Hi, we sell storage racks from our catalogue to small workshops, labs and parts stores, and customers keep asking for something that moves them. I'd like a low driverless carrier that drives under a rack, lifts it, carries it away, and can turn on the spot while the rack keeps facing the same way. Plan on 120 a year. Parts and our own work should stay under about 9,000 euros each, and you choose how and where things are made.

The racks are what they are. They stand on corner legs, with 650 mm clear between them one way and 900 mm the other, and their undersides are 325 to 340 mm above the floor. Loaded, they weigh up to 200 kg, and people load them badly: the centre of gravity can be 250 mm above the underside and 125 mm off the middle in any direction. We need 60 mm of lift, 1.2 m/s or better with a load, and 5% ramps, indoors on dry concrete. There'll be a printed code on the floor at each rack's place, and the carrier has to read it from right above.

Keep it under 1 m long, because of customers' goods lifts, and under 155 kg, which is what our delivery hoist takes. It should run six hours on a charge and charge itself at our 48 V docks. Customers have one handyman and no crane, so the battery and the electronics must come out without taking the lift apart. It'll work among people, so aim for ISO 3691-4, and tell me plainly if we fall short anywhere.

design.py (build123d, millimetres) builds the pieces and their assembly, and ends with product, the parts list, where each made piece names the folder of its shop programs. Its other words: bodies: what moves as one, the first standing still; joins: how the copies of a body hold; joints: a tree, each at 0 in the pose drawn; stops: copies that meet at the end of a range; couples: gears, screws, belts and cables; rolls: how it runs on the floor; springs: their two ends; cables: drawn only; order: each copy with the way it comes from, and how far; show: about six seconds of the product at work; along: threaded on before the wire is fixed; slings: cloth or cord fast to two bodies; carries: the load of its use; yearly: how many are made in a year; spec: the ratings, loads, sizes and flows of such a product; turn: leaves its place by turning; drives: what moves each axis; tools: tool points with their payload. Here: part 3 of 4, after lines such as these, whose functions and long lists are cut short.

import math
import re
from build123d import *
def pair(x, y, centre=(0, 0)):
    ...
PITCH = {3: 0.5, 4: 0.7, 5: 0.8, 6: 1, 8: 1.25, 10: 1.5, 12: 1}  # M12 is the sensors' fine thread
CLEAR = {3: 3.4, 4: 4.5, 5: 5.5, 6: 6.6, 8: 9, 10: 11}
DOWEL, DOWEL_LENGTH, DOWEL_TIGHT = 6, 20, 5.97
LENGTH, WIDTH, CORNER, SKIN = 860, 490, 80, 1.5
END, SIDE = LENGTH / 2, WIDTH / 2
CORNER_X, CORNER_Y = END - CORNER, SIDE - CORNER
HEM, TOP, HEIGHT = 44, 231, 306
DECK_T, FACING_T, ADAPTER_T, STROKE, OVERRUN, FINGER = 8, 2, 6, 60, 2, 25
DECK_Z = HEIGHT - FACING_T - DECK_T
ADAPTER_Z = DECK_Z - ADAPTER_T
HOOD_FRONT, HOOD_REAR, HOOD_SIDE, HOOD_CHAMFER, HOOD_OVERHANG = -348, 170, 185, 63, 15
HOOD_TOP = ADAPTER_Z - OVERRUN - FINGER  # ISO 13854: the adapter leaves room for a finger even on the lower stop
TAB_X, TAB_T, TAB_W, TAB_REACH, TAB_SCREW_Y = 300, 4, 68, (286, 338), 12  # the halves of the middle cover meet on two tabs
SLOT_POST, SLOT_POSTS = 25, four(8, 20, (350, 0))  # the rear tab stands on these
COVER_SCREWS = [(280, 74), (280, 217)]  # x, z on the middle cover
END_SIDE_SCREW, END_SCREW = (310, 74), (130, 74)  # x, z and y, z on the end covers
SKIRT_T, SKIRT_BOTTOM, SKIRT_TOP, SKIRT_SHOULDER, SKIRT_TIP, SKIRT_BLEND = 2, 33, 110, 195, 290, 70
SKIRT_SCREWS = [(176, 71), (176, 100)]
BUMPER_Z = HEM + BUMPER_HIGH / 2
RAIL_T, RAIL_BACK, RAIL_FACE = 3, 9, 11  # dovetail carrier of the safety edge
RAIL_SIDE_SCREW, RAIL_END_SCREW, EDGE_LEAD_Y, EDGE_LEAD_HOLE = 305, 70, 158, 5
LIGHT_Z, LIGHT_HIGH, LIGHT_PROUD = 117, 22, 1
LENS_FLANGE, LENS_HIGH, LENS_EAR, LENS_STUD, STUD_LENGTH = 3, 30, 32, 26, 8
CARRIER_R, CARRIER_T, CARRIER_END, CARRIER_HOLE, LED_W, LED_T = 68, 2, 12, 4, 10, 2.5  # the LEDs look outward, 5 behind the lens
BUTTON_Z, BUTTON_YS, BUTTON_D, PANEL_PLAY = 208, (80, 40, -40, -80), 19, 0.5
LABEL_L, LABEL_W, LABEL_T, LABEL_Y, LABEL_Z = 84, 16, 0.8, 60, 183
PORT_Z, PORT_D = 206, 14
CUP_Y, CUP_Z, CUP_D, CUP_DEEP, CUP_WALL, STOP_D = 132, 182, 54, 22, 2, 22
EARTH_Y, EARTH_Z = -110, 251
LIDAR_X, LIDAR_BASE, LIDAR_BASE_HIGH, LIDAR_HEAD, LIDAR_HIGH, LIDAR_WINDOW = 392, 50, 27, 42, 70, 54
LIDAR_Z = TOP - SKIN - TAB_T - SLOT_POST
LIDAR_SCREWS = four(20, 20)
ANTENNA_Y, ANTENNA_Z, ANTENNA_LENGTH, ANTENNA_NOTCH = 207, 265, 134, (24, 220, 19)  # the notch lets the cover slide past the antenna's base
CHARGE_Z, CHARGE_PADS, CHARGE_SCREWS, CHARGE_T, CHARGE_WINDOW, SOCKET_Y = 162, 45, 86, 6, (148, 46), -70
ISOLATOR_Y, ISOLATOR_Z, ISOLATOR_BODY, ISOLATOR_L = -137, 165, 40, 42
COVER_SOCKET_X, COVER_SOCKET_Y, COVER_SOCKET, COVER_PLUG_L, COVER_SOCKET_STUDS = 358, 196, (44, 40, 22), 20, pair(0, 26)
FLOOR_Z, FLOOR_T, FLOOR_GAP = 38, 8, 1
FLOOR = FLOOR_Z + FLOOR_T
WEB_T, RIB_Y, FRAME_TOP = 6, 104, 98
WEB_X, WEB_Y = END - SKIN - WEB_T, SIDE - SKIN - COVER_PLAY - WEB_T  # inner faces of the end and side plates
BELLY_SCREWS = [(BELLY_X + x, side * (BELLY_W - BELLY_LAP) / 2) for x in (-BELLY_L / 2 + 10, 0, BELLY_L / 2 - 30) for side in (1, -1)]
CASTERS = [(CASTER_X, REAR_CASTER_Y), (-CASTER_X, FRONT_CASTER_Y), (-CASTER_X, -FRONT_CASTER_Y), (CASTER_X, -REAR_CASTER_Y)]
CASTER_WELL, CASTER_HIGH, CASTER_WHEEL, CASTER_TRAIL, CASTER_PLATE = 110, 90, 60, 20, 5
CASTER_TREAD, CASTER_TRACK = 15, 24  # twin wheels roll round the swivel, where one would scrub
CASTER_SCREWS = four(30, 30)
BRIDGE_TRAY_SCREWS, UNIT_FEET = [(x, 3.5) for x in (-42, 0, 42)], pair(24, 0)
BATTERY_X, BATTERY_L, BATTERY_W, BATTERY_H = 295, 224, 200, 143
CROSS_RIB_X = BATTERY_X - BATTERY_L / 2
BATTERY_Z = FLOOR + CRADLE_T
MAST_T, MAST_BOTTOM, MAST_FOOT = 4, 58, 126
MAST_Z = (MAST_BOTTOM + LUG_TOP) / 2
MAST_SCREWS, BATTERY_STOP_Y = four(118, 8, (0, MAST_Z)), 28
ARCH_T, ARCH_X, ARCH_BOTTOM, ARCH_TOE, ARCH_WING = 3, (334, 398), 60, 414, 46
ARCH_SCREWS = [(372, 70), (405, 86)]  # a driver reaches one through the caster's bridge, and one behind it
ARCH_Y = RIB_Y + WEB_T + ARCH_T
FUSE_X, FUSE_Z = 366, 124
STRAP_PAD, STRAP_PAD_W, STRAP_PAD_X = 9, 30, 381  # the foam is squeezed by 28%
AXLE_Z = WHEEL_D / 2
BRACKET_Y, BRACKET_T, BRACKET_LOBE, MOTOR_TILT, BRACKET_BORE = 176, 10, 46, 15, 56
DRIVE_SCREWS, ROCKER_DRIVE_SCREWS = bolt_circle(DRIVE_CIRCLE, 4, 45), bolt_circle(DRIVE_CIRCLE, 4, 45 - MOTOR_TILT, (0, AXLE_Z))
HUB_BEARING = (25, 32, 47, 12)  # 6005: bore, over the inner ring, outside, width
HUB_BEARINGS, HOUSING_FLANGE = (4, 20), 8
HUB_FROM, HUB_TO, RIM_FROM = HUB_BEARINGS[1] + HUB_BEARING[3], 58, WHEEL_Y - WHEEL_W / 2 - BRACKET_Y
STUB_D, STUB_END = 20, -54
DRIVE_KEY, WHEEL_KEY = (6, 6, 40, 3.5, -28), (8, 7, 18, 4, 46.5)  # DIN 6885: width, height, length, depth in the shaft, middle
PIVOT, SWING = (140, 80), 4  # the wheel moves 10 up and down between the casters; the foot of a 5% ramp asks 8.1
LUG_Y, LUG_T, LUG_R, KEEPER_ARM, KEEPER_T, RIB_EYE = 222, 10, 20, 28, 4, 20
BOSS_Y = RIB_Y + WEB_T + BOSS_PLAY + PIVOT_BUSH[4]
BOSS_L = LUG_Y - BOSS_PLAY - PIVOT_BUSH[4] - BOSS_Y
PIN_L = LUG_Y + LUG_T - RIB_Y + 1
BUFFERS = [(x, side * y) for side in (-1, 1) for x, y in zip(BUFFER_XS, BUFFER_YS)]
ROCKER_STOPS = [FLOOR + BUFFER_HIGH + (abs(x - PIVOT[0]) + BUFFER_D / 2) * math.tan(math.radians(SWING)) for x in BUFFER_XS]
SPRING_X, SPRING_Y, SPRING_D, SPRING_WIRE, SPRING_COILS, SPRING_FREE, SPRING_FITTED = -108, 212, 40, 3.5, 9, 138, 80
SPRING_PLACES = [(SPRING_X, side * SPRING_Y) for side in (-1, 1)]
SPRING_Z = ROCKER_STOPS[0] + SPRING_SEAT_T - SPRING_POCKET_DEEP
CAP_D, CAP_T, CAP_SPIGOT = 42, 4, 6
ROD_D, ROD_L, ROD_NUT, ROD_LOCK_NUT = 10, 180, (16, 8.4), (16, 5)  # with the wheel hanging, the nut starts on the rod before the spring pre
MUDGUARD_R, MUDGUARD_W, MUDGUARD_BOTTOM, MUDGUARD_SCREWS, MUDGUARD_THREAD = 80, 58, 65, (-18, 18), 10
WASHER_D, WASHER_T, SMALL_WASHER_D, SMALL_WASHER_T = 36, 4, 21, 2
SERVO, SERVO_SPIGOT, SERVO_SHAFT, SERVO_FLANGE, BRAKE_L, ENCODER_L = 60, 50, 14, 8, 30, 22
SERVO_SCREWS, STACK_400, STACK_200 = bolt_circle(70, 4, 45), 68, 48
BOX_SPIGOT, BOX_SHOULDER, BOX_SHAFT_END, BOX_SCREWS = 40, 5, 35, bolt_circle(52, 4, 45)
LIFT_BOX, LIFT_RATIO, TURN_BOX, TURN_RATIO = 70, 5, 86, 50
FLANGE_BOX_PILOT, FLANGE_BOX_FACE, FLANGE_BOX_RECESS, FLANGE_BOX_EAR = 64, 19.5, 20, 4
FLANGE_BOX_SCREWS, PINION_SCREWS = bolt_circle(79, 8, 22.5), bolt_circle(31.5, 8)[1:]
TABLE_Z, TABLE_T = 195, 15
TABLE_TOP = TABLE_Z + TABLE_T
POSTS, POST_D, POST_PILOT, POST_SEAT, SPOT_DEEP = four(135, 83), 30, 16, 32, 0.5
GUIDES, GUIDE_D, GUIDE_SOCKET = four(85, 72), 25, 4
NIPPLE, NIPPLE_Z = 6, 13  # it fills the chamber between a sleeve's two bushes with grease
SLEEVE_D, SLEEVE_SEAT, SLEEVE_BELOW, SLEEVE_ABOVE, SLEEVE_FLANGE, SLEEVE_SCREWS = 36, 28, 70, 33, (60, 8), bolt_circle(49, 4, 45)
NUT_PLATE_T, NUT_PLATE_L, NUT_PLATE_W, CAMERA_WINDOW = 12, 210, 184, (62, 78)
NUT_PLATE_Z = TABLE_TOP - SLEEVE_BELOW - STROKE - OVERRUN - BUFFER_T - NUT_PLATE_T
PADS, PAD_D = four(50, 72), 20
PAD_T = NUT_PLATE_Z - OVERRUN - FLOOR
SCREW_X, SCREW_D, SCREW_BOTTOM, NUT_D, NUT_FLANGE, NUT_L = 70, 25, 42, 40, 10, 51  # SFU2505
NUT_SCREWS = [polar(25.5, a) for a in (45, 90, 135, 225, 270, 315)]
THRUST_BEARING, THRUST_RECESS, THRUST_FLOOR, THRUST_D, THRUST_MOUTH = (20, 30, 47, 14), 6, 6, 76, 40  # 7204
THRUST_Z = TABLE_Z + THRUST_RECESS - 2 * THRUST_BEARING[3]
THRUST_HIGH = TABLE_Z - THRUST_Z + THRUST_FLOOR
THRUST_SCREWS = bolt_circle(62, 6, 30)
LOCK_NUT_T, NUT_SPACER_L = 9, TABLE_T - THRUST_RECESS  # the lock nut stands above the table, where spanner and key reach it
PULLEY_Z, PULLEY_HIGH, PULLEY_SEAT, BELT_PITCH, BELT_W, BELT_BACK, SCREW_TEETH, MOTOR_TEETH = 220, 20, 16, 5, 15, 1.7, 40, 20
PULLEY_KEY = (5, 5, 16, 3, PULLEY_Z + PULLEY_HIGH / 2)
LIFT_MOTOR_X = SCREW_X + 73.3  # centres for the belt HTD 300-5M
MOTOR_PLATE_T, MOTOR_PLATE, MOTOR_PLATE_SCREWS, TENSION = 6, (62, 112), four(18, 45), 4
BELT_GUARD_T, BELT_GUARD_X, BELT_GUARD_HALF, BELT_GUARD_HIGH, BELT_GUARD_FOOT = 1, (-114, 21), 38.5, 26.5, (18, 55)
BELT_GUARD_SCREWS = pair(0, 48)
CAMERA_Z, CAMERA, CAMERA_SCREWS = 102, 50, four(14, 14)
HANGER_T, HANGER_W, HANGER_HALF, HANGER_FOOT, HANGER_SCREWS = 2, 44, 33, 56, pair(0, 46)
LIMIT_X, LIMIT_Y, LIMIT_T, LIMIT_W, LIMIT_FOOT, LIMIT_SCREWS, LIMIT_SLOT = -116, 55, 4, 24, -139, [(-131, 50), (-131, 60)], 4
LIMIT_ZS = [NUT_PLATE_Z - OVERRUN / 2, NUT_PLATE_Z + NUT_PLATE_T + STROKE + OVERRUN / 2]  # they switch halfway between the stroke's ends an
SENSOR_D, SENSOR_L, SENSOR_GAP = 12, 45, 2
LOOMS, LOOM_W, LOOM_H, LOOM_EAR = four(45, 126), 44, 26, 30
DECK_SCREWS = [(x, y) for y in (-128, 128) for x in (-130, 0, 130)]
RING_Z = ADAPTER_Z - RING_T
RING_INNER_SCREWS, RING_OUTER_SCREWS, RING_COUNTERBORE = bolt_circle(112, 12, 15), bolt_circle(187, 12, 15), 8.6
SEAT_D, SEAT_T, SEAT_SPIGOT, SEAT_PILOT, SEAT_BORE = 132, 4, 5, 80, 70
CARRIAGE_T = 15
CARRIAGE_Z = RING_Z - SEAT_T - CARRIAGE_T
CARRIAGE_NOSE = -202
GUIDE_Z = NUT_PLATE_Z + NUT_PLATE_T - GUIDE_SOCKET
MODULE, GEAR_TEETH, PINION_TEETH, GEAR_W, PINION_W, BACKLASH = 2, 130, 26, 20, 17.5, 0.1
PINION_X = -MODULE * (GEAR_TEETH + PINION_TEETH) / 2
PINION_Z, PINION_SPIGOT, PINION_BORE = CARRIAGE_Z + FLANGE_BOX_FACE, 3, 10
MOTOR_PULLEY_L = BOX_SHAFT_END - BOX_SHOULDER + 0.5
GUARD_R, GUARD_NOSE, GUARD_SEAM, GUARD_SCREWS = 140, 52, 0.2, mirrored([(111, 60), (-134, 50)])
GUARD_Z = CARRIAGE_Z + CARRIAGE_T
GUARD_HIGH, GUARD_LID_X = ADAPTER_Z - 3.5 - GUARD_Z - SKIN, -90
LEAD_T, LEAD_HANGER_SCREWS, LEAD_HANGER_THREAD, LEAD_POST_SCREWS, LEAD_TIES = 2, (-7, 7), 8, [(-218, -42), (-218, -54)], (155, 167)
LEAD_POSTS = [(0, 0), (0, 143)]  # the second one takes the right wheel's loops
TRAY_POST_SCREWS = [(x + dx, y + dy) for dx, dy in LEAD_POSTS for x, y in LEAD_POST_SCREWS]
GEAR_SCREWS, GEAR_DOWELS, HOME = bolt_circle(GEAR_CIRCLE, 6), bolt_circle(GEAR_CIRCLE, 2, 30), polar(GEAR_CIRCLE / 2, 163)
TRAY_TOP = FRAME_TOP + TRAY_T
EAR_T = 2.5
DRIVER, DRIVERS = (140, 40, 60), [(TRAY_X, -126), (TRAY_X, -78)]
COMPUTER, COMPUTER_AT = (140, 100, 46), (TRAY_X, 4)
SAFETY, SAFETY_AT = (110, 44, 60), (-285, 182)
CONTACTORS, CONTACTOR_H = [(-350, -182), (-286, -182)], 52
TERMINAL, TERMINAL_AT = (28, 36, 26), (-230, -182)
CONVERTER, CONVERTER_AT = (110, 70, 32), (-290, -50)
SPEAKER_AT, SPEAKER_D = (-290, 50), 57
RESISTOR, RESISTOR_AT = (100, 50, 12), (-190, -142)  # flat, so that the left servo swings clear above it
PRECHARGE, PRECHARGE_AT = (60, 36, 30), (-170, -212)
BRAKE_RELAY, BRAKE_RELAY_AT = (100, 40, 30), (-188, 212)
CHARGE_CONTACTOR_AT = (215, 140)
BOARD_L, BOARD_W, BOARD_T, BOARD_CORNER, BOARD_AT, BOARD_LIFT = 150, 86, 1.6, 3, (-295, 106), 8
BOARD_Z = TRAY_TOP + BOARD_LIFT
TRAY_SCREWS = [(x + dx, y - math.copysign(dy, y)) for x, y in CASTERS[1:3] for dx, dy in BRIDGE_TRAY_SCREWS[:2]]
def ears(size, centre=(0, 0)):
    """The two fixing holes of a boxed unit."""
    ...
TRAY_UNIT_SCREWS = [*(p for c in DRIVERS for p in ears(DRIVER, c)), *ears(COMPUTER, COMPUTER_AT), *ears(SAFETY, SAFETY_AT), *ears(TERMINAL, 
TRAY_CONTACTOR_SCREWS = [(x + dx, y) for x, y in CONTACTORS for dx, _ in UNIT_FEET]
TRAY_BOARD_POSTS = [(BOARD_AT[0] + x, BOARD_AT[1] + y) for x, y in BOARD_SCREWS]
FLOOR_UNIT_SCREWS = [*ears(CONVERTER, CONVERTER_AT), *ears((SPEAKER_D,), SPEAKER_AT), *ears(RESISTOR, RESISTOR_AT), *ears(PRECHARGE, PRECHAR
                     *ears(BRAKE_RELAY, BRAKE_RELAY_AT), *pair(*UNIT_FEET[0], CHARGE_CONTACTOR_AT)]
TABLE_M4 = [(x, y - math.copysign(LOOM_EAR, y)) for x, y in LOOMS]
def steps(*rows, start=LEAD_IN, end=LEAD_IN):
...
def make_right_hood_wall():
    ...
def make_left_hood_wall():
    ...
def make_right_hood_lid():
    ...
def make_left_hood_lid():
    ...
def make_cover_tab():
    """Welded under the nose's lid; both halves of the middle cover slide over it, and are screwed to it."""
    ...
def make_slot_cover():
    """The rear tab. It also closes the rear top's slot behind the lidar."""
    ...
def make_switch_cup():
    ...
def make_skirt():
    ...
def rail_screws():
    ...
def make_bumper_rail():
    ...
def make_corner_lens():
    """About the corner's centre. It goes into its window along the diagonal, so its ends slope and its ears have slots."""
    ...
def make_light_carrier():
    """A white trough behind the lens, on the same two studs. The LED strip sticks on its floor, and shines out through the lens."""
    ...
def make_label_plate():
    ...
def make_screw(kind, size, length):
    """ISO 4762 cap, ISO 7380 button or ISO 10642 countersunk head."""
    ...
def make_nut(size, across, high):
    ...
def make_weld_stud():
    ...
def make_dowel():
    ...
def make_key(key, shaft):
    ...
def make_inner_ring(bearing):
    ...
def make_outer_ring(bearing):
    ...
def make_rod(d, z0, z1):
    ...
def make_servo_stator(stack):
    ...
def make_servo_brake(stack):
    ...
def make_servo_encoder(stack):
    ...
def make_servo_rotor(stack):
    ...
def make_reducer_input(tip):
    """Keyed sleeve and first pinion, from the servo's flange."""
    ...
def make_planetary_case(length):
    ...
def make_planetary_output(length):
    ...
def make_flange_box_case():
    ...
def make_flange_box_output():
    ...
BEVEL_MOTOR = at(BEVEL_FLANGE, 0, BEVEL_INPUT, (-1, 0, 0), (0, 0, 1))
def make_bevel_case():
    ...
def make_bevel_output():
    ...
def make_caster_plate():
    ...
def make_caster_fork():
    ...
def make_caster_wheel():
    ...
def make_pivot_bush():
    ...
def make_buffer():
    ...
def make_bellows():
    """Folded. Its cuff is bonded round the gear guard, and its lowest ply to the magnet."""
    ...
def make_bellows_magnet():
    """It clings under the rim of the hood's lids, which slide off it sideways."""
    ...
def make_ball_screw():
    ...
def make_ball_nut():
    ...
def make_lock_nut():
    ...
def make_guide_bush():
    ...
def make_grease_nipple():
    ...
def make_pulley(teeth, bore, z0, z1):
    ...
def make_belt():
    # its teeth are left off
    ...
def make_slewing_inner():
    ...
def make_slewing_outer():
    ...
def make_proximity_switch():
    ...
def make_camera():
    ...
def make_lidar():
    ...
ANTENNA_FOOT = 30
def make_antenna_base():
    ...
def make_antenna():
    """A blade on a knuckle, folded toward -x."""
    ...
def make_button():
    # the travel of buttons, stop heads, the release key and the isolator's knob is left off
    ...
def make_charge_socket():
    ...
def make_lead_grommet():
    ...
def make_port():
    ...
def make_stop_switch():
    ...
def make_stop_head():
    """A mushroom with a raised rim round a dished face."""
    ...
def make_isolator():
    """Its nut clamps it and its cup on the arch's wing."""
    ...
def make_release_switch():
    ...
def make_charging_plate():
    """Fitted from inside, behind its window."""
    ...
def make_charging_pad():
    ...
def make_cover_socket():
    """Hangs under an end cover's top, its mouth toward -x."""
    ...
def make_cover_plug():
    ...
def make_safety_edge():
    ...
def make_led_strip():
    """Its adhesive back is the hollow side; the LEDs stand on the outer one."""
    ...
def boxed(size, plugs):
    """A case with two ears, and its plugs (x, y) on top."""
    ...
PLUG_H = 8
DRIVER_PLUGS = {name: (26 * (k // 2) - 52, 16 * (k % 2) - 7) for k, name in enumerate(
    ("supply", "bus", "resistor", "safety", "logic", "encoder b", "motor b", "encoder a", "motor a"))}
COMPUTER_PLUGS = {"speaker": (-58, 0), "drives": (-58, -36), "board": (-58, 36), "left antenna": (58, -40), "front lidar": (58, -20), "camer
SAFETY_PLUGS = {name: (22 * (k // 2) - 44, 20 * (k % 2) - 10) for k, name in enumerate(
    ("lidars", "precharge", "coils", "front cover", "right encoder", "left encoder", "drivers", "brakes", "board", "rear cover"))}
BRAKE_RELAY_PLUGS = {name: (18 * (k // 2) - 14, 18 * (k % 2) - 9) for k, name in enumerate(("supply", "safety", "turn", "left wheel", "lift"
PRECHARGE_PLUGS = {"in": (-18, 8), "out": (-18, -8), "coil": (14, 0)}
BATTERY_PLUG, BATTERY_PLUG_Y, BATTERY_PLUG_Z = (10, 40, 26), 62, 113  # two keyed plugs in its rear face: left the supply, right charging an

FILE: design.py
def make_servo_driver():
    with BuildPart() as part:
        boxed(DRIVER, DRIVER_PLUGS.values())
        with Locations((0, -DRIVER[1] / 2, 4)), GridLocations(12, 0, 11, 1):
            Box(6, 10, DRIVER[2], align=UP, mode=Mode.SUBTRACT)
    return part.part


def make_computer():
    with BuildPart() as part:
        boxed(COMPUTER, COMPUTER_PLUGS.values())
        with Locations((0, 0, COMPUTER[2])), GridLocations(10, 0, 9, 1):
            Box(6, COMPUTER[1], 16, mode=Mode.SUBTRACT)
    return part.part


def make_safety_controller():
    with BuildPart() as part:
        boxed(SAFETY, SAFETY_PLUGS.values())
    return part.part


def make_brake_relay():
    with BuildPart() as part:
        boxed(BRAKE_RELAY, BRAKE_RELAY_PLUGS.values())
    return part.part


def make_precharge_relay():
    with BuildPart() as part:
        boxed(PRECHARGE, PRECHARGE_PLUGS.values())
    return part.part


def make_braking_resistor():
    with BuildPart() as part:
        boxed(RESISTOR, [])
        with Locations((0, 0, RESISTOR[2])), GridLocations(0, 7, 1, 5):
            Box(RESISTOR[0], 3, 4, mode=Mode.SUBTRACT)
    return part.part


def make_terminal_block():
    with BuildPart() as part:
        boxed(TERMINAL, pair(0, 9))
    return part.part


def make_converter():
    with BuildPart() as part:
        boxed(CONVERTER, [])
        with Locations(*pair(0, 24, (CONVERTER[0] / 2 + 3, 0))):
            Box(6, 14, 26, align=UP)
    return part.part


def make_speaker():
    with BuildPart() as part:
        slab(SPEAKER_D + 20, 14, 3, 0, EAR_T)
        turned([(SPEAKER_D / 2, 0), (SPEAKER_D / 2, 6), (16, 16), (16, 26)])
        turned([(SPEAKER_D / 2 - 3, 0), (8, 10)], mode=Mode.SUBTRACT)
        holes(CLEAR[4], 0, EAR_T, ears((SPEAKER_D,)))
    return part.part


def make_contactor():
    with BuildPart() as part:
        slab(60, 16, 5, 0, EAR_T)
        turned(steps((38, 0, CONTACTOR_H), end=2))
        rod(9, CONTACTOR_H, CONTACTOR_H + PLUG_H, pair(10, 0))
        holes(CLEAR[4], 0, EAR_T, UNIT_FEET)
    return part.part


def make_fuse_holder():
    with BuildPart() as part:
        slab(60, 16, 5, 0, EAR_T)
        slab(36, 26, 4, 0, 24)
        rod(9, 24, 24 + PLUG_H, pair(10, 0))
        holes(CLEAR[4], 0, EAR_T, UNIT_FEET)
    return part.part


def make_battery():
    length, width, high = BATTERY_PLUG
    with BuildPart() as part:
        Box(BATTERY_L, BATTERY_W, BATTERY_H, align=UP)
        fillet(part.edges(), 4)
        with Locations(*pair(0, BATTERY_PLUG_Y, ((BATTERY_L + length) / 2, 0))), Locations((0, 0, BATTERY_PLUG_Z - BATTERY_Z)):
            Box(length, width, high)
        block(BATTERY_L / 2 - 20, BATTERY_L / 2, -45, 45, BATTERY_H - 50, BATTERY_H - 22, Mode.SUBTRACT)  # sunk handle
        block(BATTERY_L / 2 - 20, BATTERY_L / 2 - 4, -45, 45, BATTERY_H - 22, BATTERY_H - 10, Mode.SUBTRACT)
    return part.part


def make_spacer(size, across, length, stud):
    with BuildPart() as part:
        hexagon(across, 0, length)
        rod(size, -stud, 0)
        holes(size, length - 2 * size, length)
    return part.part


def make_loom_ring():
    with BuildPart() as part:
        with BuildSketch(Plane.YZ):
            with Locations((0, -LOOM_H / 2)):
                RectangleRounded(LOOM_W + 4, LOOM_H, 5)
                RectangleRounded(LOOM_W, LOOM_H - 4, 3, mode=Mode.SUBTRACT)
        extrude(amount=6, both=True)
        block(-6, 6, LOOM_W / 2 - 4, LOOM_EAR + 6, -2, 0)
        holes(CLEAR[4], -2, 0, [(0, LOOM_EAR)])
    return part.part


# ---- Places
DOWN = (0, 0, -1)
HALF_TURNS = [Rot(0, 0, 180), Rot(0, 0, 0)]  # left and right side; front and rear end
AXLES = [turn * at(0, BRACKET_Y, AXLE_Z, (0, 1, 0), (-1, 0, 0)) for turn in HALF_TURNS]
BEVELS = [axle * Rot(0, 0, angle) for axle, angle in zip(AXLES, (180 - MOTOR_TILT, MOTOR_TILT))]  # both motors point forward
WHEEL_MOTORS = [bevel * BEVEL_MOTOR for bevel in BEVELS]
PIVOTS = [at(PIVOT[0], 0, PIVOT[1], (0, side, 0)) for side in (-1, 1)]
SPRINGS = [Pos(*place, SPRING_Z) for place in SPRING_PLACES]
CASTER_WHEELS = [at(x + CASTER_TRAIL, y + side * CASTER_TRACK / 2, CASTER_WHEEL / 2, (0, -1, 0)) for x, y in CASTERS for side in (-1, 1)]
SLEEVES = [Pos(x, y, TABLE_TOP) * HALF_TURNS[y > 0] for x, y in GUIDES]  # their nipples point outward
LIFT_OUTPUT, TURN_OUTPUT = Pos(LIFT_MOTOR_X, 0, TABLE_TOP) * Rot(0, 0, -90), Pos(PINION_X, 0, CARRIAGE_Z) * Rot(0, 0, 90)
SMALL_MOTORS = [LIFT_OUTPUT * Pos(0, 0, -LIFT_BOX), TURN_OUTPUT * Pos(0, 0, -TURN_BOX)]
PINION_AT = Pos(PINION_X, 0, PINION_Z) * Rot(0, 0, 180 / PINION_TEETH)
LIGHTS = [corner_place(x, y, LIGHT_Z) for x, y in ((-CORNER_X, -CORNER_Y), (-CORNER_X, CORNER_Y), (CORNER_X, -CORNER_Y), (CORNER_X, CORNER_Y))]
COVER_SOCKETS = [Pos(end * COVER_SOCKET_X, COVER_SOCKET_Y, TOP - SKIN) * turn for end, turn in zip((-1, 1), HALF_TURNS)]
STUDS = [*(light * place for light in LIGHTS for place in (at(CORNER - SKIN, -LENS_STUD, 0, (-1, 0, 0)), at(-LENS_STUD, CORNER - SKIN, 0, (0, -1, 0)))),
         *(socket * at(x, y, 0, DOWN) for socket in COVER_SOCKETS for x, y in COVER_SOCKET_STUDS)]
CUPS = [*(on_end(end, CUP_Y, CUP_Z, -SKIN - CUP_DEEP) for end in (-1, 1)), at(ARCH_X[1] + 2 * ARCH_T + CUP_WALL, ISOLATOR_Y, ISOLATOR_Z, (1, 0, 0))]
PANEL = [*(on_end(-1, y, BUTTON_Z) for y in BUTTON_YS), *(on_end(1, side * SOCKET_Y, BUTTON_Z) for side in (1, -1))]
SENSORS = [*(at(-NUT_PLATE_L / 2 - SENSOR_GAP, LIMIT_Y, z, (1, 0, 0)) for z in LIMIT_ZS), Pos(*HOME, ADAPTER_Z - GEAR_W - 6 - SENSOR_GAP)]
SWITCH_NUTS = [*(at(x, LIMIT_Y, z, (way, 0, 0)) for x, way in ((LIMIT_X, -1), (LIMIT_X + LIMIT_T, 1)) for z in LIMIT_ZS), at(*HOME, CARRIAGE_Z, DOWN), on_end(-1, 0, PORT_Z) * at(0, 0, -SKIN, DOWN)]
SHAFT_ENDS = [Pos(SCREW_X, 0, PULLEY_Z + PULLEY_HIGH), Pos(LIFT_MOTOR_X, 0, TABLE_TOP + BOX_SHOULDER + MOTOR_PULLEY_L)]
WASHED_ENDS = [*(axle * Pos(0, 0, HUB_TO) for axle in AXLES), *(Pos(x, y, TABLE_TOP) for x, y in POSTS), *(at(x, y, FLOOR_Z, DOWN) for x, y in POSTS)]
KEEPER_Y = LUG_Y + LUG_T + KEEPER_T
RAIL_SCREWS = [turn * Pos(0, 0, BUMPER_Z) * place for turn in HALF_TURNS for place in rail_screws()]
FUSE_AT = at(FUSE_X, -ARCH_Y, FUSE_Z, (0, -1, 0))
UNIT_SCREWS = [*(Pos(x, y, FLOOR) for x, y in FLOOR_UNIT_SCREWS), *(Pos(x, y, TRAY_TOP) for x, y in TRAY_UNIT_SCREWS + TRAY_CONTACTOR_SCREWS), *(FUSE_AT * Pos(x, y) for x, y in UNIT_FEET)]


def on_edge(inner, t):
    """Left and right places of a plate that is drawn in the robot's x and z."""
    return [at(0, y, 0, (0, -1, 0)) for y in (-inner, inner + t)]


def upright(places, z):
    return [Pos(x, y, z) for x, y in places]


def hanging(places, z):
    return [at(x, y, z, DOWN) for x, y in places]


def within(parents, places):
    return [parent * place for parent in parents for place in places]


def placed(part, places):
    return [place * part for place in places]


SCREWS = {"Caster screw": ("ISO4762", 6, 12), "Keeper screw": ("ISO7380", 6, 12), "Drive screw": ("ISO4762", 6, 30), "Servo screw": ("ISO4762", 5, 16),
          "End screw": ("ISO7380", 8, 20), "Mudguard screw": ("ISO7380", 4, 8), "Sleeve screw": ("ISO4762", 5, 20), "Thrust screw": ("ISO4762", 6, 40),
          "Nut screw": ("ISO4762", 6, 20), "Guide screw": ("ISO10642", 10, 25), "Motor plate screw": ("ISO4762", 6, 16), "Lift reducer screw": ("ISO10642", 5, 16),
          "Turn reducer screw": ("ISO4762", 4, 16), "Shaft screw": ("ISO7380", 5, 12), "Inner ring screw": ("ISO4762", 8, 35), "Outer ring screw": ("ISO4762", 8, 22),
          "Gear screw": ("ISO10642", 6, 20), "Home flag": ("ISO4762", 6, 10), "Deck screw": ("ISO10642", 6, 14), "Camera screw": ("ISO4762", 3, 8),
          "Bracket screw": ("ISO4762", 5, 12), "Loom screw": ("ISO4762", 4, 10), "Mast screw": ("ISO10642", 4, 10), "Lidar screw": ("ISO4762", 3, 30),
          "Tray screw": ("ISO10642", 5, 12), "Unit screw": ("ISO4762", 4, 8), "Board screw": ("ISO4762", 3, 6), "Arch screw": ("ISO4762", 5, 8),
          "Cover screw": ("ISO7380", 5, 8), "Skirt screw": ("ISO7380", 5, 10), "Rail screw": ("ISO10642", 3, 10), "Earth screw": ("ISO7380", 5, 10),
          "Charging plate screw": ("ISO7380", 4, 6), "Tab screw": ("ISO7380", 4, 6), "Belt guard screw": ("ISO7380", 4, 6), "Guard screw": ("ISO7380", 4, 8),
          "Pinion screw": ("ISO7380", 5, 25), "Lead bracket screw": ("ISO7380", 4, 8), "Slot cover screw": ("ISO7380", 4, 10)}


def screws(name, places):
    return placed(make_screw(*SCREWS[name]), places)


if __name__ == "__main__":
    button = make_button()
    assembly = Compound(children=[
        Pos(0, 0, FLOOR_Z) * make_floor_plate(),  # Floor plate-1
        *placed(make_rib(), on_edge(RIB_Y, WEB_T)),  # Rib
        at(CROSS_RIB_X - WEB_T, 0, 0, (1, 0, 0)) * make_cross_rib(),  # Cross rib-1
        *placed(make_pivot_lug(), on_edge(LUG_Y, LUG_T)),  # Pivot lug
        *placed(make_end_plate(), within(HALF_TURNS, [at(WEB_X, 0, 0, (1, 0, 0))])),  # End plate
        *placed(make_side_plate(), within(HALF_TURNS, on_edge(WEB_Y, WEB_T))),  # Side plate
        *placed(make_caster_bridge(), [Pos(x, y, FLOOR) * HALF_TURNS[x * y > 0] for x, y in CASTERS]),  # Caster bridge
        Pos(BATTERY_X, 0, FLOOR) * make_battery_cradle(),  # Battery cradle-1
        *placed(make_caster_plate(), upright(CASTERS, 0)),  # Caster plate
        *placed(make_caster_fork(), upright(CASTERS, 0)),  # Caster fork
        *placed(make_caster_wheel(), CASTER_WHEELS),  # Caster wheel
        *screws("Caster screw", within(upright(CASTERS, 0), hanging(CASTER_SCREWS, CASTER_HIGH - CASTER_PLATE))),  # Caster screw

        *placed(make_wheel_bracket(), on_edge(BRACKET_Y, BRACKET_T)),  # Wheel bracket
        *placed(make_pivot_boss(), within(PIVOTS, [Pos(0, 0, BOSS_Y)])),  # Pivot boss
        *placed(make_spring_seat(), [Pos(*place, ROCKER_STOPS[0]) * turn for place, turn in zip(SPRING_PLACES, HALF_TURNS)]),  # Spring seat
        *placed(make_wheel_spring(), SPRINGS),  # Wheel spring
        *placed(make_spring_cap(), within(SPRINGS, [Pos(0, 0, SPRING_FITTED)])),  # Spring cap
        *placed(make_rod(ROD_D, -ROD_L, 0), upright(SPRING_PLACES, FLOOR_Z + ROD_L)),  # Spring rod
        *placed(make_nut(ROD_D, *ROD_NUT), within(SPRINGS, [Pos(0, 0, SPRING_FITTED + CAP_T)])),  # Spring nut
        *placed(make_nut(ROD_D, *ROD_LOCK_NUT), upright(SPRING_PLACES, FLOOR) + within(SPRINGS, [Pos(0, 0, SPRING_FITTED + CAP_T + ROD_NUT[1])])),  # Jam nut
        *placed(make_pivot_bush(), within(PIVOTS, [Pos(0, 0, BOSS_Y), at(0, 0, BOSS_Y + BOSS_L, DOWN)])),  # Pivot bush
        *placed(make_pivot_pin(), within(PIVOTS, [Pos(0, 0, LUG_Y + LUG_T - PIN_L)])),  # Pivot pin
        *placed(make_pin_keeper(), within(on_edge(KEEPER_Y - KEEPER_T, KEEPER_T), [Pos(*PIVOT)])),  # Pin keeper
        *screws("Keeper screw", within(PIVOTS, [Pos(-KEEPER_ARM, 0, KEEPER_Y)])),  # Keeper screw
        *placed(make_bearing_housing(), BEVELS),  # Bearing housing
        *placed(make_inner_ring(HUB_BEARING), within(AXLES, [Pos(0, 0, z) for z in HUB_BEARINGS])),  # Hub bearing inner
        *placed(make_outer_ring(HUB_BEARING), within(AXLES, [Pos(0, 0, z) for z in HUB_BEARINGS])),  # Hub bearing outer
        *placed(make_bearing_spacer(), within(AXLES, [Pos(0, 0, z + HUB_BEARING[3]) for z in HUB_BEARINGS])),  # Bearing spacer
        *placed(make_axle(), AXLES),  # Axle
        *placed(make_key(DRIVE_KEY, STUB_D), AXLES),  # Drive key
        *placed(make_key(WHEEL_KEY, HUB_BEARING[0]), AXLES),  # Wheel key
        *placed(make_wheel_hub(), AXLES),  # Wheel hub
        *placed(make_tyre(), AXLES),  # Tyre
        *placed(make_bevel_case(), BEVELS),  # Wheel reducer case
        *placed(make_bevel_output(), AXLES),  # Wheel reducer output
        *placed(make_reducer_input(55), WHEEL_MOTORS),  # Wheel reducer input
        *screws("Drive screw", within(BEVELS, upright(DRIVE_SCREWS, BRACKET_T + HOUSING_FLANGE))),  # Drive screw
        *placed(make_servo_stator(STACK_400), WHEEL_MOTORS),  # Wheel servo stator
        *placed(make_servo_rotor(STACK_400), WHEEL_MOTORS),  # Wheel servo rotor
        *placed(make_servo_brake(STACK_400), WHEEL_MOTORS),  # Wheel servo brake
        *placed(make_servo_encoder(STACK_400), WHEEL_MOTORS),  # Wheel servo encoder
        *placed(make_mudguard(), within(AXLES, [Pos(0, -AXLE_Z, 0)])),  # Mudguard
        *screws("Mudguard screw", within(AXLES, [at(x, MUDGUARD_R + SKIN, BRACKET_T / 2, (0, 1, 0)) for x in MUDGUARD_SCREWS])),  # Mudguard screw
        *placed(make_post(), upright(POSTS, 0)),  # Post
        *placed(make_buffer(), upright(BUFFERS, FLOOR)),  # Buffer
        *placed(make_end_washer(), WASHED_ENDS),  # End washer
        *screws("End screw", within(WASHED_ENDS, [Pos(0, 0, WASHER_T)]) + within(PIVOTS, [Pos(0, 0, KEEPER_Y)])),  # End screw

        Pos(0, 0, TABLE_Z) * make_lift_table(),  # Lift table-1
        *placed(make_guide_sleeve(), SLEEVES),  # Guide sleeve
        *placed(make_grease_nipple(), within(SLEEVES, [NIPPLE_AT])),  # Grease nipple
        *placed(make_guide_bush(), within(upright(GUIDES, TABLE_TOP), [Pos(0, 0, z) for z in GUIDE_BUSH_ZS])),  # Guide bush
        *screws("Sleeve screw", within(upright(GUIDES, TABLE_TOP), upright(SLEEVE_SCREWS, SLEEVE_FLANGE[1]))),  # Sleeve screw
        Pos(SCREW_X, 0, TABLE_Z - THRUST_HIGH) * make_thrust_housing(),  # Thrust housing-1
        *placed(make_inner_ring(THRUST_BEARING), [Pos(SCREW_X, 0, THRUST_Z + k * THRUST_BEARING[3]) for k in (0, 1)]),  # Thrust bearing inner
        *placed(make_outer_ring(THRUST_BEARING), [Pos(SCREW_X, 0, THRUST_Z + k * THRUST_BEARING[3]) for k in (0, 1)]),  # Thrust bearing outer
        *screws("Thrust screw", within([Pos(SCREW_X, 0, 0)], hanging(THRUST_SCREWS, TABLE_Z - THRUST_HIGH))),  # Thrust screw
        Pos(SCREW_X, 0, 0) * make_ball_screw(),  # Ball screw-1
        Pos(SCREW_X, 0, 0) * make_key(PULLEY_KEY, PULLEY_SEAT),  # Pulley key-1
        Pos(SCREW_X, 0, NUT_PLATE_Z) * make_ball_nut(),  # Ball nut-1
        Pos(SCREW_X, 0, TABLE_Z + THRUST_RECESS) * make_nut_spacer(),  # Nut spacer-1
        Pos(SCREW_X, 0, TABLE_TOP) * make_lock_nut(),  # Lock nut-1
        Pos(0, 0, NUT_PLATE_Z) * make_nut_plate(),  # Nut plate-1
        *screws("Nut screw", within([Pos(SCREW_X, 0, 0)], hanging(NUT_SCREWS, NUT_PLATE_Z - NUT_FLANGE))),  # Nut screw
        *placed(make_guide_shaft(), upright(GUIDES, GUIDE_Z)),  # Guide shaft
        *screws("Guide screw", hanging(GUIDES, NUT_PLATE_Z) + upright(GUIDES, CARRIAGE_Z + CARRIAGE_T)),  # Guide screw
        *placed(make_lift_buffer(), upright(GUIDES, NUT_PLATE_Z + NUT_PLATE_T)),  # Lift buffer
        *placed(make_rod(PAD_D, -PAD_T, 0), hanging(PADS, FLOOR) + [at(WEB_X - MAST_T, y, MAST_Z, (1, 0, 0)) for y in (-BATTERY_STOP_Y, BATTERY_STOP_Y)]),  # Stop pad
        Pos(LIFT_MOTOR_X, 0, TABLE_TOP) * make_motor_plate(),  # Motor plate-1
        *screws("Motor plate screw", within([Pos(LIFT_MOTOR_X, 0, TABLE_TOP)], upright(MOTOR_PLATE_SCREWS, MOTOR_PLATE_T))),  # Motor plate screw
        LIFT_OUTPUT * make_planetary_case(LIFT_BOX),  # Lift reducer case-1
        LIFT_OUTPUT * make_planetary_output(LIFT_BOX),  # Lift reducer output-1
        SMALL_MOTORS[0] * make_reducer_input(LIFT_BOX - 22.2),  # Lift reducer input-1
        *screws("Lift reducer screw", within([LIFT_OUTPUT], upright(BOX_SCREWS, MOTOR_PLATE_T))),  # Lift reducer screw
        *placed(make_servo_stator(STACK_200), SMALL_MOTORS),  # Deck servo stator
        *placed(make_servo_rotor(STACK_200), SMALL_MOTORS),  # Deck servo rotor
        *placed(make_servo_brake(STACK_200), SMALL_MOTORS),  # Deck servo brake
        *placed(make_servo_encoder(STACK_200), SMALL_MOTORS),  # Deck servo encoder
        *screws("Servo screw", within(WHEEL_MOTORS + SMALL_MOTORS, hanging(SERVO_SCREWS, -SERVO_FLANGE))),  # Servo screw
        Pos(SCREW_X, 0, PULLEY_Z) * make_pulley(SCREW_TEETH, PULLEY_SEAT, 0, PULLEY_HIGH),  # Screw pulley-1
        LIFT_OUTPUT * Pos(0, 0, PULLEY_Z - TABLE_TOP) * make_pulley(MOTOR_TEETH, SERVO_SHAFT, TABLE_TOP + BOX_SHOULDER - PULLEY_Z, TABLE_TOP + BOX_SHOULDER - PULLEY_Z + MOTOR_PULLEY_L),  # Motor pulley-1
        Pos(SCREW_X, 0, PULLEY_Z + (PULLEY_HIGH - BELT_W) / 2) * make_belt(),  # Belt-1
        *placed(make_shaft_washer(), SHAFT_ENDS),  # Shaft washer
        *screws("Shaft screw", within(SHAFT_ENDS, [Pos(0, 0, SMALL_WASHER_T)])),  # Shaft screw
        Pos(LIFT_MOTOR_X, 0, TABLE_TOP + MOTOR_PLATE_T) * make_belt_guard(),  # Belt guard-1
        *screws("Belt guard screw", within([Pos(LIFT_MOTOR_X, 0, TABLE_TOP + MOTOR_PLATE_T)], upright(BELT_GUARD_SCREWS, BELT_GUARD_T))),  # Belt guard screw
        Pos(0, 0, TABLE_Z) * make_camera_hanger(),  # Camera hanger-1
        Pos(0, 0, CAMERA_Z) * make_camera(),  # Floor camera-1
        *screws("Camera screw", upright(CAMERA_SCREWS, CAMERA_Z + CAMERA + HANGER_T)),  # Camera screw
        Pos(0, 0, 0) * make_switch_bracket(),  # Switch bracket-1
        *screws("Bracket screw", hanging(HANGER_SCREWS, TABLE_Z - HANGER_T) + hanging(LIMIT_SCREWS, TABLE_Z - LIMIT_T)),  # Bracket screw
        *placed(make_proximity_switch(), SENSORS),  # Proximity switch
        *placed(make_nut(SENSOR_D, 17, 4), SWITCH_NUTS),  # Switch nut
        *placed(make_loom_ring(), [Pos(x, y, TABLE_Z) * HALF_TURNS[y < 0] for x, y in LOOMS]),  # Loom ring
        *screws("Loom screw", hanging(TABLE_M4, TABLE_Z - 2)),  # Loom screw

        Pos(0, 0, CARRIAGE_Z) * make_carriage(),  # Carriage-1
        TURN_OUTPUT * make_flange_box_case(),  # Turn reducer case-1
        PINION_AT * Pos(0, 0, -FLANGE_BOX_FACE) * make_flange_box_output(),  # Turn reducer output-1
        SMALL_MOTORS[1] * make_reducer_input(TURN_BOX - 22.2),  # Turn reducer input-1
        *screws("Turn reducer screw", within([TURN_OUTPUT], hanging(FLANGE_BOX_SCREWS, -FLANGE_BOX_EAR))),  # Turn reducer screw
        PINION_AT * make_pinion(),  # Pinion-1
        *screws("Pinion screw", within([PINION_AT], upright(PINION_SCREWS, PINION_W))),  # Pinion screw
        at(CARRIAGE_NOSE - LEAD_T, 0, 0, (1, 0, 0)) * make_lead_hanger(),  # Lead hanger-1
        *placed(make_lead_post(), upright(LEAD_POSTS, 0)),  # Lead post
        *screws("Lead bracket screw", [*(at(CARRIAGE_NOSE - LEAD_T, y, CARRIAGE_Z + CARRIAGE_T / 2, (-1, 0, 0)) for y in LEAD_HANGER_SCREWS), *upright(TRAY_POST_SCREWS, TRAY_TOP + LEAD_T)]),  # Lead bracket screw
        Pos(0, 0, GUARD_Z) * make_guard_pan(),  # Guard pan-1
        Pos(0, 0, GUARD_Z + SKIN) * make_guard_wall(),  # Guard wall-1
        Pos(0, 0, GUARD_Z + SKIN + GUARD_HIGH) * make_guard_lid(),  # Guard lid-1
        Pos(0, 0, 0) * make_bellows(),  # Bellows-1
        Pos(0, 0, HOOD_TOP - SKIN) * make_bellows_magnet(),  # Bellows magnet-1
        Pos(0, 0, FLOOR_Z - SKIN) * make_belly_cover(),  # Belly cover-1
        *screws("Guard screw", upright(GUARD_SCREWS, GUARD_Z + SKIN) + hanging(BELLY_SCREWS, FLOOR_Z - SKIN)),  # Guard screw
        Pos(0, 0, RING_Z - SEAT_T) * make_ring_seat(),  # Ring seat-1
        Pos(0, 0, RING_Z) * make_slewing_inner(),  # Slewing ring inner-1
        Pos(0, 0, RING_Z) * make_slewing_outer(),  # Slewing ring outer-1
        *screws("Inner ring screw", upright(RING_INNER_SCREWS, ADAPTER_Z - RING_COUNTERBORE)),  # Inner ring screw
        Pos(0, 0, ADAPTER_Z - GEAR_W) * make_ring_gear(),  # Ring gear-1
        *placed(make_dowel(), upright(GEAR_DOWELS, DECK_Z - 1 - DOWEL_LENGTH)),  # Dowel
        Pos(0, 0, ADAPTER_Z) * make_deck_adapter(),  # Deck adapter-1
        *screws("Gear screw", upright(GEAR_SCREWS, DECK_Z)),  # Gear screw
        *screws("Home flag", hanging([HOME], ADAPTER_Z - GEAR_W)),  # Home flag
        *screws("Outer ring screw", hanging(RING_OUTER_SCREWS, RING_Z + RING_COUNTERBORE)),  # Outer ring screw
        Pos(0, 0, DECK_Z) * make_deck(),  # Deck-1
        Pos(0, 0, DECK_Z + DECK_T) * make_deck_facing(),  # Deck facing-1

        *screws("Deck screw", upright(DECK_SCREWS, DECK_Z + DECK_T)),  # Deck screw

        Pos(BATTERY_X, 0, BATTERY_Z) * make_battery(),  # Battery-1
        Pos(STRAP_PAD_X, 0, LIDAR_Z - ARCH_T - STRAP_PAD) * make_strap_pad(),  # Strap pad-1
        at(WEB_X - MAST_T, 0, 0, (1, 0, 0)) * make_battery_strap(),  # Battery strap-1
        Pos(0, 0, 0) * make_lidar_arch(),  # Lidar arch-1
        *screws("Arch screw", [at(x, side * ARCH_Y, z, (0, side, 0)) for side in (-1, 1) for x, z in ARCH_SCREWS]),  # Arch screw
        *placed(make_spacer(4, 7, SLOT_POST, 6), upright(SLOT_POSTS, LIDAR_Z)),  # Slot post
        Pos(0, 0, LIDAR_Z + SLOT_POST) * make_slot_cover(),  # Slot cover-1
        *screws("Slot cover screw", upright(SLOT_POSTS, TOP - SKIN)),  # Slot cover screw
        FUSE_AT * make_fuse_holder(),  # Main fuse-1
        Pos(*CONVERTER_AT, FLOOR) * make_converter(),  # Converter-1
        Pos(*SPEAKER_AT, FLOOR) * make_speaker(),  # Speaker-1
        Pos(*RESISTOR_AT, FLOOR) * make_braking_resistor(),  # Braking resistor-1
        Pos(*PRECHARGE_AT, FLOOR) * make_precharge_relay(),  # Precharge relay-1
        Pos(*BRAKE_RELAY_AT, FLOOR) * make_brake_relay(),  # Brake relay-1
        Pos(0, 0, FRAME_TOP) * make_electrical_tray(),  # Electrical tray-1
        *screws("Tray screw", upright(TRAY_SCREWS, TRAY_TOP)),  # Tray screw
        *placed(make_servo_driver(), upright(DRIVERS, TRAY_TOP)),  # Servo driver
        Pos(*COMPUTER_AT, TRAY_TOP) * make_computer(),  # Computer-1
        Pos(*SAFETY_AT, TRAY_TOP) * make_safety_controller(),  # Safety controller-1
        Pos(*TERMINAL_AT, TRAY_TOP) * make_terminal_block(),  # Terminal block-1
        *placed(make_contactor(), [*upright(CONTACTORS, TRAY_TOP), Pos(*CHARGE_CONTACTOR_AT, FLOOR)]),  # Contactor
        *screws("Unit screw", within(UNIT_SCREWS, [Pos(0, 0, EAR_T)])),  # Unit screw
        *placed(make_spacer(3, 5.5, BOARD_LIFT, 5), upright(TRAY_BOARD_POSTS, TRAY_TOP)),  # Board post
        Pos(*BOARD_AT, BOARD_Z) * make_io_board(),  # IO board-1
        *screws("Board screw", upright(TRAY_BOARD_POSTS, BOARD_Z + BOARD_T)),  # Board screw
        HALF_TURNS[0] * make_lidar_mast(),  # Lidar mast-1
        *screws("Mast screw", within(HALF_TURNS, [on_end(1, y, z, -SKIN) for y, z in MAST_SCREWS])),  # Mast screw
        *placed(make_lidar(), within(HALF_TURNS, [Pos(LIDAR_X, 0, LIDAR_Z)])),  # Lidar
        *screws("Lidar screw", within(within(HALF_TURNS, [Pos(LIDAR_X, 0, LIDAR_Z)]), upright(LIDAR_SCREWS, LIDAR_BASE_HIGH))),  # Lidar screw
        *placed(make_antenna_base(), upright(pair(0, -ANTENNA_Y), TABLE_TOP)),  # Antenna base
        *placed(make_antenna(), upright(pair(0, -ANTENNA_Y), TABLE_TOP + ANTENNA_FOOT)),  # Antenna

        Pos(0, 0, 0) * make_front_wall(),  # Front wall-1
        Pos(0, 0, TOP - SKIN) * make_front_top(),  # Front top-1
        Pos(0, 0, TOP) * make_nose_wall(),  # Nose wall-1
        Pos(0, 0, HOOD_TOP - SKIN) * make_nose_lid(),  # Nose lid-1
        Pos(0, 0, 0) * make_rear_wall(),  # Rear wall-1
        Pos(0, 0, TOP - SKIN) * make_rear_top(),  # Rear top-1
        Pos(0, 0, 0) * make_left_cover(),  # Left cover-1
        Pos(0, 0, 0) * make_right_cover(),  # Right cover-1
        Pos(0, 0, TOP) * make_left_hood_wall(),  # Left hood wall-1
        Pos(0, 0, TOP) * make_right_hood_wall(),  # Right hood wall-1
        Pos(0, 0, TOP) * make_left_hood_lid(),  # Left hood lid-1
        Pos(0, 0, TOP) * make_right_hood_lid(),  # Right hood lid-1
        HALF_TURNS[0] * Pos(0, 0, HOOD_TOP - SKIN - TAB_T) * make_cover_tab(),  # Cover tab-1
        *screws("Tab screw", upright(pair(0, TAB_SCREW_Y, (-TAB_X, 0)), HOOD_TOP) + upright(pair(0, TAB_SCREW_Y, (TAB_X, 0)), TOP)),  # Tab screw
        *screws("Cover screw", [on_end(end, side * END_SCREW[0], END_SCREW[1]) for end in (-1, 1) for side in (-1, 1)]),  # Cover screw
        *screws("Cover screw", [on_side(side, end * x, z) for side in (-1, 1) for end in (-1, 1) for x, z in [END_SIDE_SCREW, *COVER_SCREWS]]),  # Cover screw
        *placed(make_skirt(), [turn * at(0, SIDE, 0, (0, 1, 0), (-1, 0, 0)) for turn in HALF_TURNS]),  # Skirt
        *screws("Skirt screw", [on_side(side, end * x, z, SKIRT_T) for side in (-1, 1) for end in (-1, 1) for x, z in SKIRT_SCREWS]),  # Skirt screw
        *placed(make_bumper_rail(), within(HALF_TURNS, [Pos(0, 0, BUMPER_Z)])),  # Bumper rail
        *screws("Rail screw", RAIL_SCREWS),  # Rail screw
        *placed(make_nut(3, 5.5, 4), within(RAIL_SCREWS, [at(0, 0, -RAIL_T - SKIN, DOWN)])),  # Rail nut
        *placed(make_lead_grommet(), within(HALF_TURNS, [on_end(1, EDGE_LEAD_Y, BUMPER_Z, -SKIN)])),  # Lead grommet
        *placed(make_safety_edge(), within(HALF_TURNS, [Pos(0, 0, BUMPER_Z)])),  # Safety edge
        *placed(make_corner_lens(), LIGHTS),  # Corner lens
        *placed(make_light_carrier(), LIGHTS),  # Light carrier
        *placed(make_led_strip(), LIGHTS),  # LED strip
        *placed(make_weld_stud(), STUDS),  # Weld stud
        *placed(make_nut(3, 5.5, 2.4), within(STUDS[:8], [Pos(0, 0, LENS_FLANGE + CARRIER_T)]) + within(STUDS[8:], [Pos(0, 0, LENS_FLANGE)])),  # Lens nut
        *placed(make_cover_socket(), COVER_SOCKETS),  # Cover socket
        *placed(make_cover_plug(), COVER_SOCKETS),  # Cover plug
        *placed(make_switch_cup(), within(CUPS, [Pos(0, 0, -CUP_WALL)])),  # Switch cup
        *placed(make_stop_switch(), CUPS[:2]),  # Stop switch
        *placed(make_stop_head(), CUPS[:2]),  # Stop head
        CUPS[2] * make_isolator(),  # Isolator-1
        *placed(make_nut(STOP_D, 26, 4), [*within(CUPS[:2], [at(0, 0, -CUP_WALL, DOWN)]), CUPS[2]]),  # Cup nut
        *placed(button, [PANEL[0], PANEL[3]]),  # Green button
        PANEL[1] * button,  # Blue button-1
        PANEL[2] * button,  # Red button-1
        PANEL[4] * make_charge_socket(),  # Charge socket-1
        PANEL[5] * make_release_switch(),  # Release switch-1
        *placed(make_nut(BUTTON_D, 22, 3), within(PANEL, [at(0, 0, -SKIN, DOWN)])),  # Panel nut
        on_end(-1, 0, PORT_Z) * make_port(),  # Infrared port-1
        *placed(make_label_plate(), [on_end(-1, side * LABEL_Y, LABEL_Z) for side in (1, -1)]),  # Label plate
        *screws("Earth screw", [at(HOOD_FRONT, EARTH_Y, EARTH_Z, (-1, 0, 0))]),  # Earth screw
        at(HOOD_FRONT + SKIN, EARTH_Y, EARTH_Z, (1, 0, 0)) * make_nut(5, 8, 4.7),  # Earth nut-1
        on_end(1, 0, CHARGE_Z, -SKIN) * make_charging_plate(),  # Charging plate-1
        *placed(make_charging_pad(), [on_end(1, side * CHARGE_PADS, CHARGE_Z, -SKIN) for side in (1, -1)]),  # Charging pad
        *screws("Charging plate screw", [on_end(1, side * CHARGE_SCREWS, CHARGE_Z) for side in (1, -1)]),  # Charging plate screw
    ])


# ---- The product
def n(name, *numbers):
    """Names of copies; a pair (first, last) stands for a run of them."""
    return [f"{name}-{k}" for number in numbers for k in (range(number[0], number[1] + 1) if isinstance(number, tuple) else [number])]


def share(name, each, k):
    """The k-th lot of so many copies, counted from 1."""
    return n(name, (each * (k - 1) + 1, each * k))


def made(name, material, finish, **more):
    return name, {"folder": name.lower().replace(" ", "_"), "material": material, "finish": finish, **more}


def bought(name, what, finish=None, grams=None, threads=None, **more):
    return name, {key: value for key, value in {"bought": what, "finish": finish, "grams": grams, "threads": threads, **more}.items() if value}


def thread(d, z0, z1, places=((0, 0),), male=False, pitch=None, place=Pos(0, 0, 0)):
    return [{"male": male, "d": d, "pitch": pitch or PITCH[d], "from": point(place, x, y, z0), "to": point(place, x, y, z1)} for x, y in places]


def point(place, x=0, y=0, z=0):
    return [round(v, 3) for v in (place * Pos(x, y, z)).position]


def way_of(place, x=0, y=0, z=1):
    return [round(b - a, 6) for a, b in zip(place.position, (place * Pos(x, y, z)).position)]


BLUE, FRAME_GREY, STEEL, BLACK = "#5562c4 paint", "#3a3d42 paint", "mild steel S235", "#17171a plastic"
WHEEL_SERVO = "servo motor 48 V 400 W, 1.27 N m, 3000 rpm, 60 frame, with 24 V spring brake and absolute safety encoder with sin/cos tracks"
DECK_SERVO = "servo motor 48 V 200 W, 0.64 N m, 3000 rpm, 60 frame, with 24 V spring brake and batteryless multi-turn absolute encoder"
WHEEL_REDUCER = "right-angle hypoid reducer 15:1, hollow shaft 20, for 60 frame servo, lip-sealed"
LIFT_REDUCER, TURN_REDUCER = "planetary gearbox PLE60 5:1", "planetary gearbox PLFE64 50:1, flange output ISO 9409-1-31.5"
BALL_SCREW = "ball screw SFU2505 with wipers, ends machined"
CASTER = "twin-wheel swivel caster 60, polyurethane, 150 kg"
SLEWING_RING = "crossed roller bearing RU148G, 90 x 210 x 25, sealed"
THRUST = "angular contact ball bearing 7204 2RS"
STOP = "emergency stop button 22 mm, two NC contacts 24 V 2 A"
CHARGING = "charging contact plate, two poles, 60 V 30 A, with M4 brass inserts"
CONNECTOR = "latching plug and socket, 5 poles of 30 A and 20 of 3 A, 60 V"
PATCHED = ("End screw", "Shaft screw", "Pinion screw", "Home flag")
BUTTON_THREAD = thread(BUTTON_D, 0, -24, male=True, pitch=1)

PIECES = dict([
    *(made(name, STEEL, FRAME_GREY) for name in ("Floor plate", "Rib", "Cross rib", "Pivot lug", "End plate", "Side plate", "Caster bridge", "Battery cradle", "Pivot boss", "Spring seat")),
    made("Wheel spring", "spring steel", "blackened steel"), made("Spring cap", "free-cutting steel 11SMnPb30", "zinc steel"),
    made("Wheel bracket", "structural steel S355", FRAME_GREY), *(made(name, "structural steel S355", "zinc steel") for name in ("Lift table", "Nut plate", "Deck adapter")),
    *(made(name, STEEL, "zinc steel") for name in ("Motor plate", "Lidar mast", "Lidar arch", "Battery strap", "Switch bracket", "Pin keeper", "End washer", "Shaft washer")),
    *(made(name, "steel DC01", "zinc steel") for name in ("Camera hanger", "Belt guard", "Mudguard", "Lead hanger", "Lead post")),
    *(made(name, "steel DC01", FRAME_GREY) for name in ("Guard pan", "Guard wall", "Guard lid", "Belly cover")),
    *(made(name, "steel DC01", BLUE) for name in ("Front wall", "Front top", "Nose wall", "Nose lid", "Rear wall", "Rear top")),
    *(made(f"{side} {name}", "steel DC01", BLUE) for side in ("Left", "Right") for name in ("cover", "hood wall", "hood lid")),
    *(made(name, "steel C45", "blackened steel") for name in ("Bearing housing", "Thrust housing", "Bearing spacer", "Nut spacer", "Post", "Guide sleeve")),
    *(made(name, "aluminium 6061-T6", "aluminium") for name in ("Ring seat", "Electrical tray")),
    made("Carriage", "aluminium 6061-T6", "aluminium", threads=thread(SENSOR_D, 0, CARRIAGE_T, [HOME])),
    made("Switch cup", STEEL, BLUE), made("Cover tab", STEEL, BLUE), made("Slot cover", STEEL, BLUE), made("Skirt", "steel DC01", "#141416 paint"), made("Deck", "aluminium 6061-T6", "#4b4a4c paint"),
    made("Bumper rail", "aluminium 6063-T6", "aluminium"), made("Corner lens", "resin", "#0c9a3c plastic"), made("Light carrier", "resin", "white plastic"), made("Label plate", "PET", "#e4e4ee plastic"),
    made("Lift buffer", "rubber NBR", "black rubber"), made("Deck facing", "rubber NBR", "#4b4a4c rubber"), made("Pivot pin", "hardened shaft steel", "chrome"),
    made("Strap pad", "foam", "black rubber"), made("Axle", "alloy steel 42CrMo4", "blackened steel"),
    made("Wheel hub", "cast iron", "zinc steel"), made("Tyre", "rubber NBR", "#1668b8 rubber"), made("Guide shaft", "hardened shaft steel", "chrome"),
    made("Ring gear", "alloy steel 42CrMo4", "blackened steel"), made("Pinion", "case-hardening steel 16MnCr5", "steel"), made("IO board", "FR4", "green plastic"),

    # Screws in the ends of turning parts have a locking patch. The others go in with liquid thread locker, which is left off
    *(bought(name, f"{kind} M{size}x{length}", "zinc steel") for name, (kind, size, length) in SCREWS.items() if name not in PATCHED),
    *(bought(name, f"screw with locking patch DIN 267-28, as {kind} M{size} x {length}", "zinc steel", threads=thread(size, 0, -length, male=True), material="bolt steel 23MnB4")
      for name, (kind, size, length) in SCREWS.items() if name in PATCHED),
    bought("Dowel", f"ISO2338 {DOWEL}x{DOWEL_LENGTH}"), bought("Lens nut", "ISO4032 M3"), bought("Rail nut", "ISO10511 M3"), bought("Earth nut", "ISO4032 M5"),
    bought("Spring rod", f"ROD M{ROD_D}x{ROD_L}", "zinc steel"), bought("Spring nut", f"ISO4032 M{ROD_D}"), bought("Jam nut", f"ISO4035 M{ROD_D}"),
    bought("Stop pad", f"FOOT {PAD_D}x{PAD_T}"), bought("Hub bearing inner", "BEARING 6005"), bought("Hub bearing outer", "BEARING 6005"),
    *(bought(f"{name} key", "parallel key DIN 6885 A {} x {} x {}".format(*key), "steel", material="steel C45") for name, key in (("Drive", DRIVE_KEY), ("Wheel", WHEEL_KEY), ("Pulley", PULLEY_KEY))),
    bought("Weld stud", f"weld stud ISO 13918 PT M3 x {STUD_LENGTH}", "steel", threads=thread(3, 1, STUD_LENGTH, male=True), material=STEEL),
    bought("Caster plate", CASTER, "zinc steel", 350), bought("Caster fork", CASTER, "zinc steel", 330), bought("Caster wheel", CASTER, "#26262a plastic", 130),
    bought("Pivot bush", "PTFE-lined flanged bush ISO 3547, 25 x 28 x 21.5", "bronze", 24),
    bought("Buffer", "rubber buffer 25 x 10 with M6 stud", "black rubber", 12, thread(6, 0, -FLOOR_T, male=True), material="rubber NR"),
    bought("Bellows", "folding bellows of coated fabric, 20 to 85 long", "black rubber", 120, material="fabric"),
    bought("Bellows magnet", "flexible magnet sheet 1.5, self-adhesive, cut to shape", "black rubber", 170, material="rubber"),
    bought("Wheel reducer case", WHEEL_REDUCER, "aluminium", 1300, thread(6, 0, -14, DRIVE_SCREWS) + thread(5, 0, 12, SERVO_SCREWS, place=BEVEL_MOTOR)),
    bought("Wheel reducer output", WHEEL_REDUCER, "steel", 420), bought("Wheel reducer input", WHEEL_REDUCER, "steel", 160),
    bought("Lift reducer case", LIFT_REDUCER, "aluminium", 620, thread(5, 0, -12, BOX_SCREWS) + thread(5, -LIFT_BOX, 12 - LIFT_BOX, SERVO_SCREWS)),
    bought("Lift reducer output", LIFT_REDUCER, "steel", 200, thread(5, BOX_SHAFT_END, BOX_SHAFT_END - 12)), bought("Lift reducer input", LIFT_REDUCER, "steel", 150),
    bought("Turn reducer case", TURN_REDUCER, "aluminium", 1000, thread(5, -TURN_BOX, 12 - TURN_BOX, SERVO_SCREWS)),
    bought("Turn reducer output", TURN_REDUCER, "steel", 350, thread(5, FLANGE_BOX_FACE, FLANGE_BOX_FACE - 9, PINION_SCREWS)), bought("Turn reducer input", TURN_REDUCER, "steel", 150),
    *(bought(f"{name} servo {part}", what, finish, grams) for name, what, stator, rotor in (("Wheel", WHEEL_SERVO, 850, 370), ("Deck", DECK_SERVO, 560, 260))
      for part, finish, grams in (("stator", "#26282c paint", stator), ("rotor", "steel", rotor), ("brake", "aluminium", 380), ("encoder", BLACK, 90))),
    bought("Ball screw", BALL_SCREW, "steel", 640, thread(20, TABLE_TOP - 2, PULLEY_Z, male=True, pitch=1) + thread(5, PULLEY_Z + PULLEY_HIGH - 0.5, PULLEY_Z + PULLEY_HIGH - 12.5)),
    bought("Ball nut", BALL_SCREW, "steel", 400), bought("Lock nut", "bearing lock nut KMK 4, M20 x 1, with locking insert", "blackened steel", 30, thread(20, 0, LOCK_NUT_T, pitch=1)),
    bought("Thrust bearing inner", THRUST, "steel", 40), bought("Thrust bearing outer", THRUST, "steel", 70),
    bought("Guide bush", "acetal-lined plain bush with grease pockets ISO 3547, 25 x 28 x 15", "bronze", 13),
    bought("Grease nipple", "grease nipple DIN 71412 A M6 x 1", "zinc steel", 3, thread(NIPPLE, 0, -4, male=True), material=STEEL),
    bought("Lead grommet", "sleeve grommet for 3 mm cable", "black rubber", 0.3, material="rubber EPDM"),
    bought("Screw pulley", "timing pulley HTD 5M, 40 teeth, bore 16 with keyway", "aluminium", 150), bought("Motor pulley", "timing pulley HTD 5M, 20 teeth, bore 14 with keyway", "aluminium", 45),
    bought("Belt", "timing belt HTD 300-5M-15", "black rubber", 18, material="rubber"),
    bought("Slewing ring inner", SLEWING_RING, "steel", 1900), bought("Slewing ring outer", SLEWING_RING, "steel", 3000),
    bought("Floor camera", "floor code reader with ring light, 24 V 5 W", BLACK, 190, thread(3, CAMERA, CAMERA - 8, CAMERA_SCREWS)),
    bought("Proximity switch", "inductive proximity sensor M12 x 1, 24 V PNP, 4 mm", "nickel", 25, thread(SENSOR_D, 0, 5 - SENSOR_L, male=True)),
    bought("Switch nut", "sensor lock nut M12 x 1", "nickel", 4, thread(SENSOR_D, 0, 4)), bought("Loom ring", "cable guide ring 44 x 22", BLACK, 5, material="PA6"),
    bought("Battery", "LiFePO4 battery pack 48 V 25 Ah with BMS, protection, thermistor and two charge ports fused at 20 A", "#2b2e33 paint", 13000),
    bought("Main fuse", "fuse holder with MIDI fuse 58 V 40 A", BLACK, 60), bought("Converter", "DC-DC converter 48 V to 24 V 10 A, with input fuse", "aluminium", 450),
    bought("Speaker", "loudspeaker 57 mm 8 ohm 2 W", BLACK, 70), bought("Servo driver", "dual servo driver 48 V, 2 x 15 A, 35 A peak, CANopen, with STO, quick-stop input, 24 V logic input and brake chopper", "#30343a paint", 620),
    bought("Computer", "fanless navigation computer 24 V 25 W, with Wi-Fi, CAN and inertial unit", "aluminium", 950),
    bought("Safety controller", "two-channel safety controller PL d, 24 V 5 W, with timed outputs and a two-axis sin/cos speed monitor", "#e6c020 plastic", 300), bought("Terminal block", "two-pole distribution block 80 A, with a 10 A fuse for the converter", "#8a8d92 plastic", 70),
    bought("Contactor", "DC contactor 60 V 50 A, coil 24 V, with mirror contact", BLACK, 160),
    bought("Precharge relay", "precharge unit 60 V, relay and 22 ohm 25 W resistor, coil 24 V", BLACK, 90),
    bought("Braking resistor", "flat braking resistor 2.2 ohm 100 W, aluminium clad", "aluminium", 180),
    bought("Brake relay", "safe brake relay module 24 V, four channels of 1 A, with release input", "#e6c020 plastic", 140),
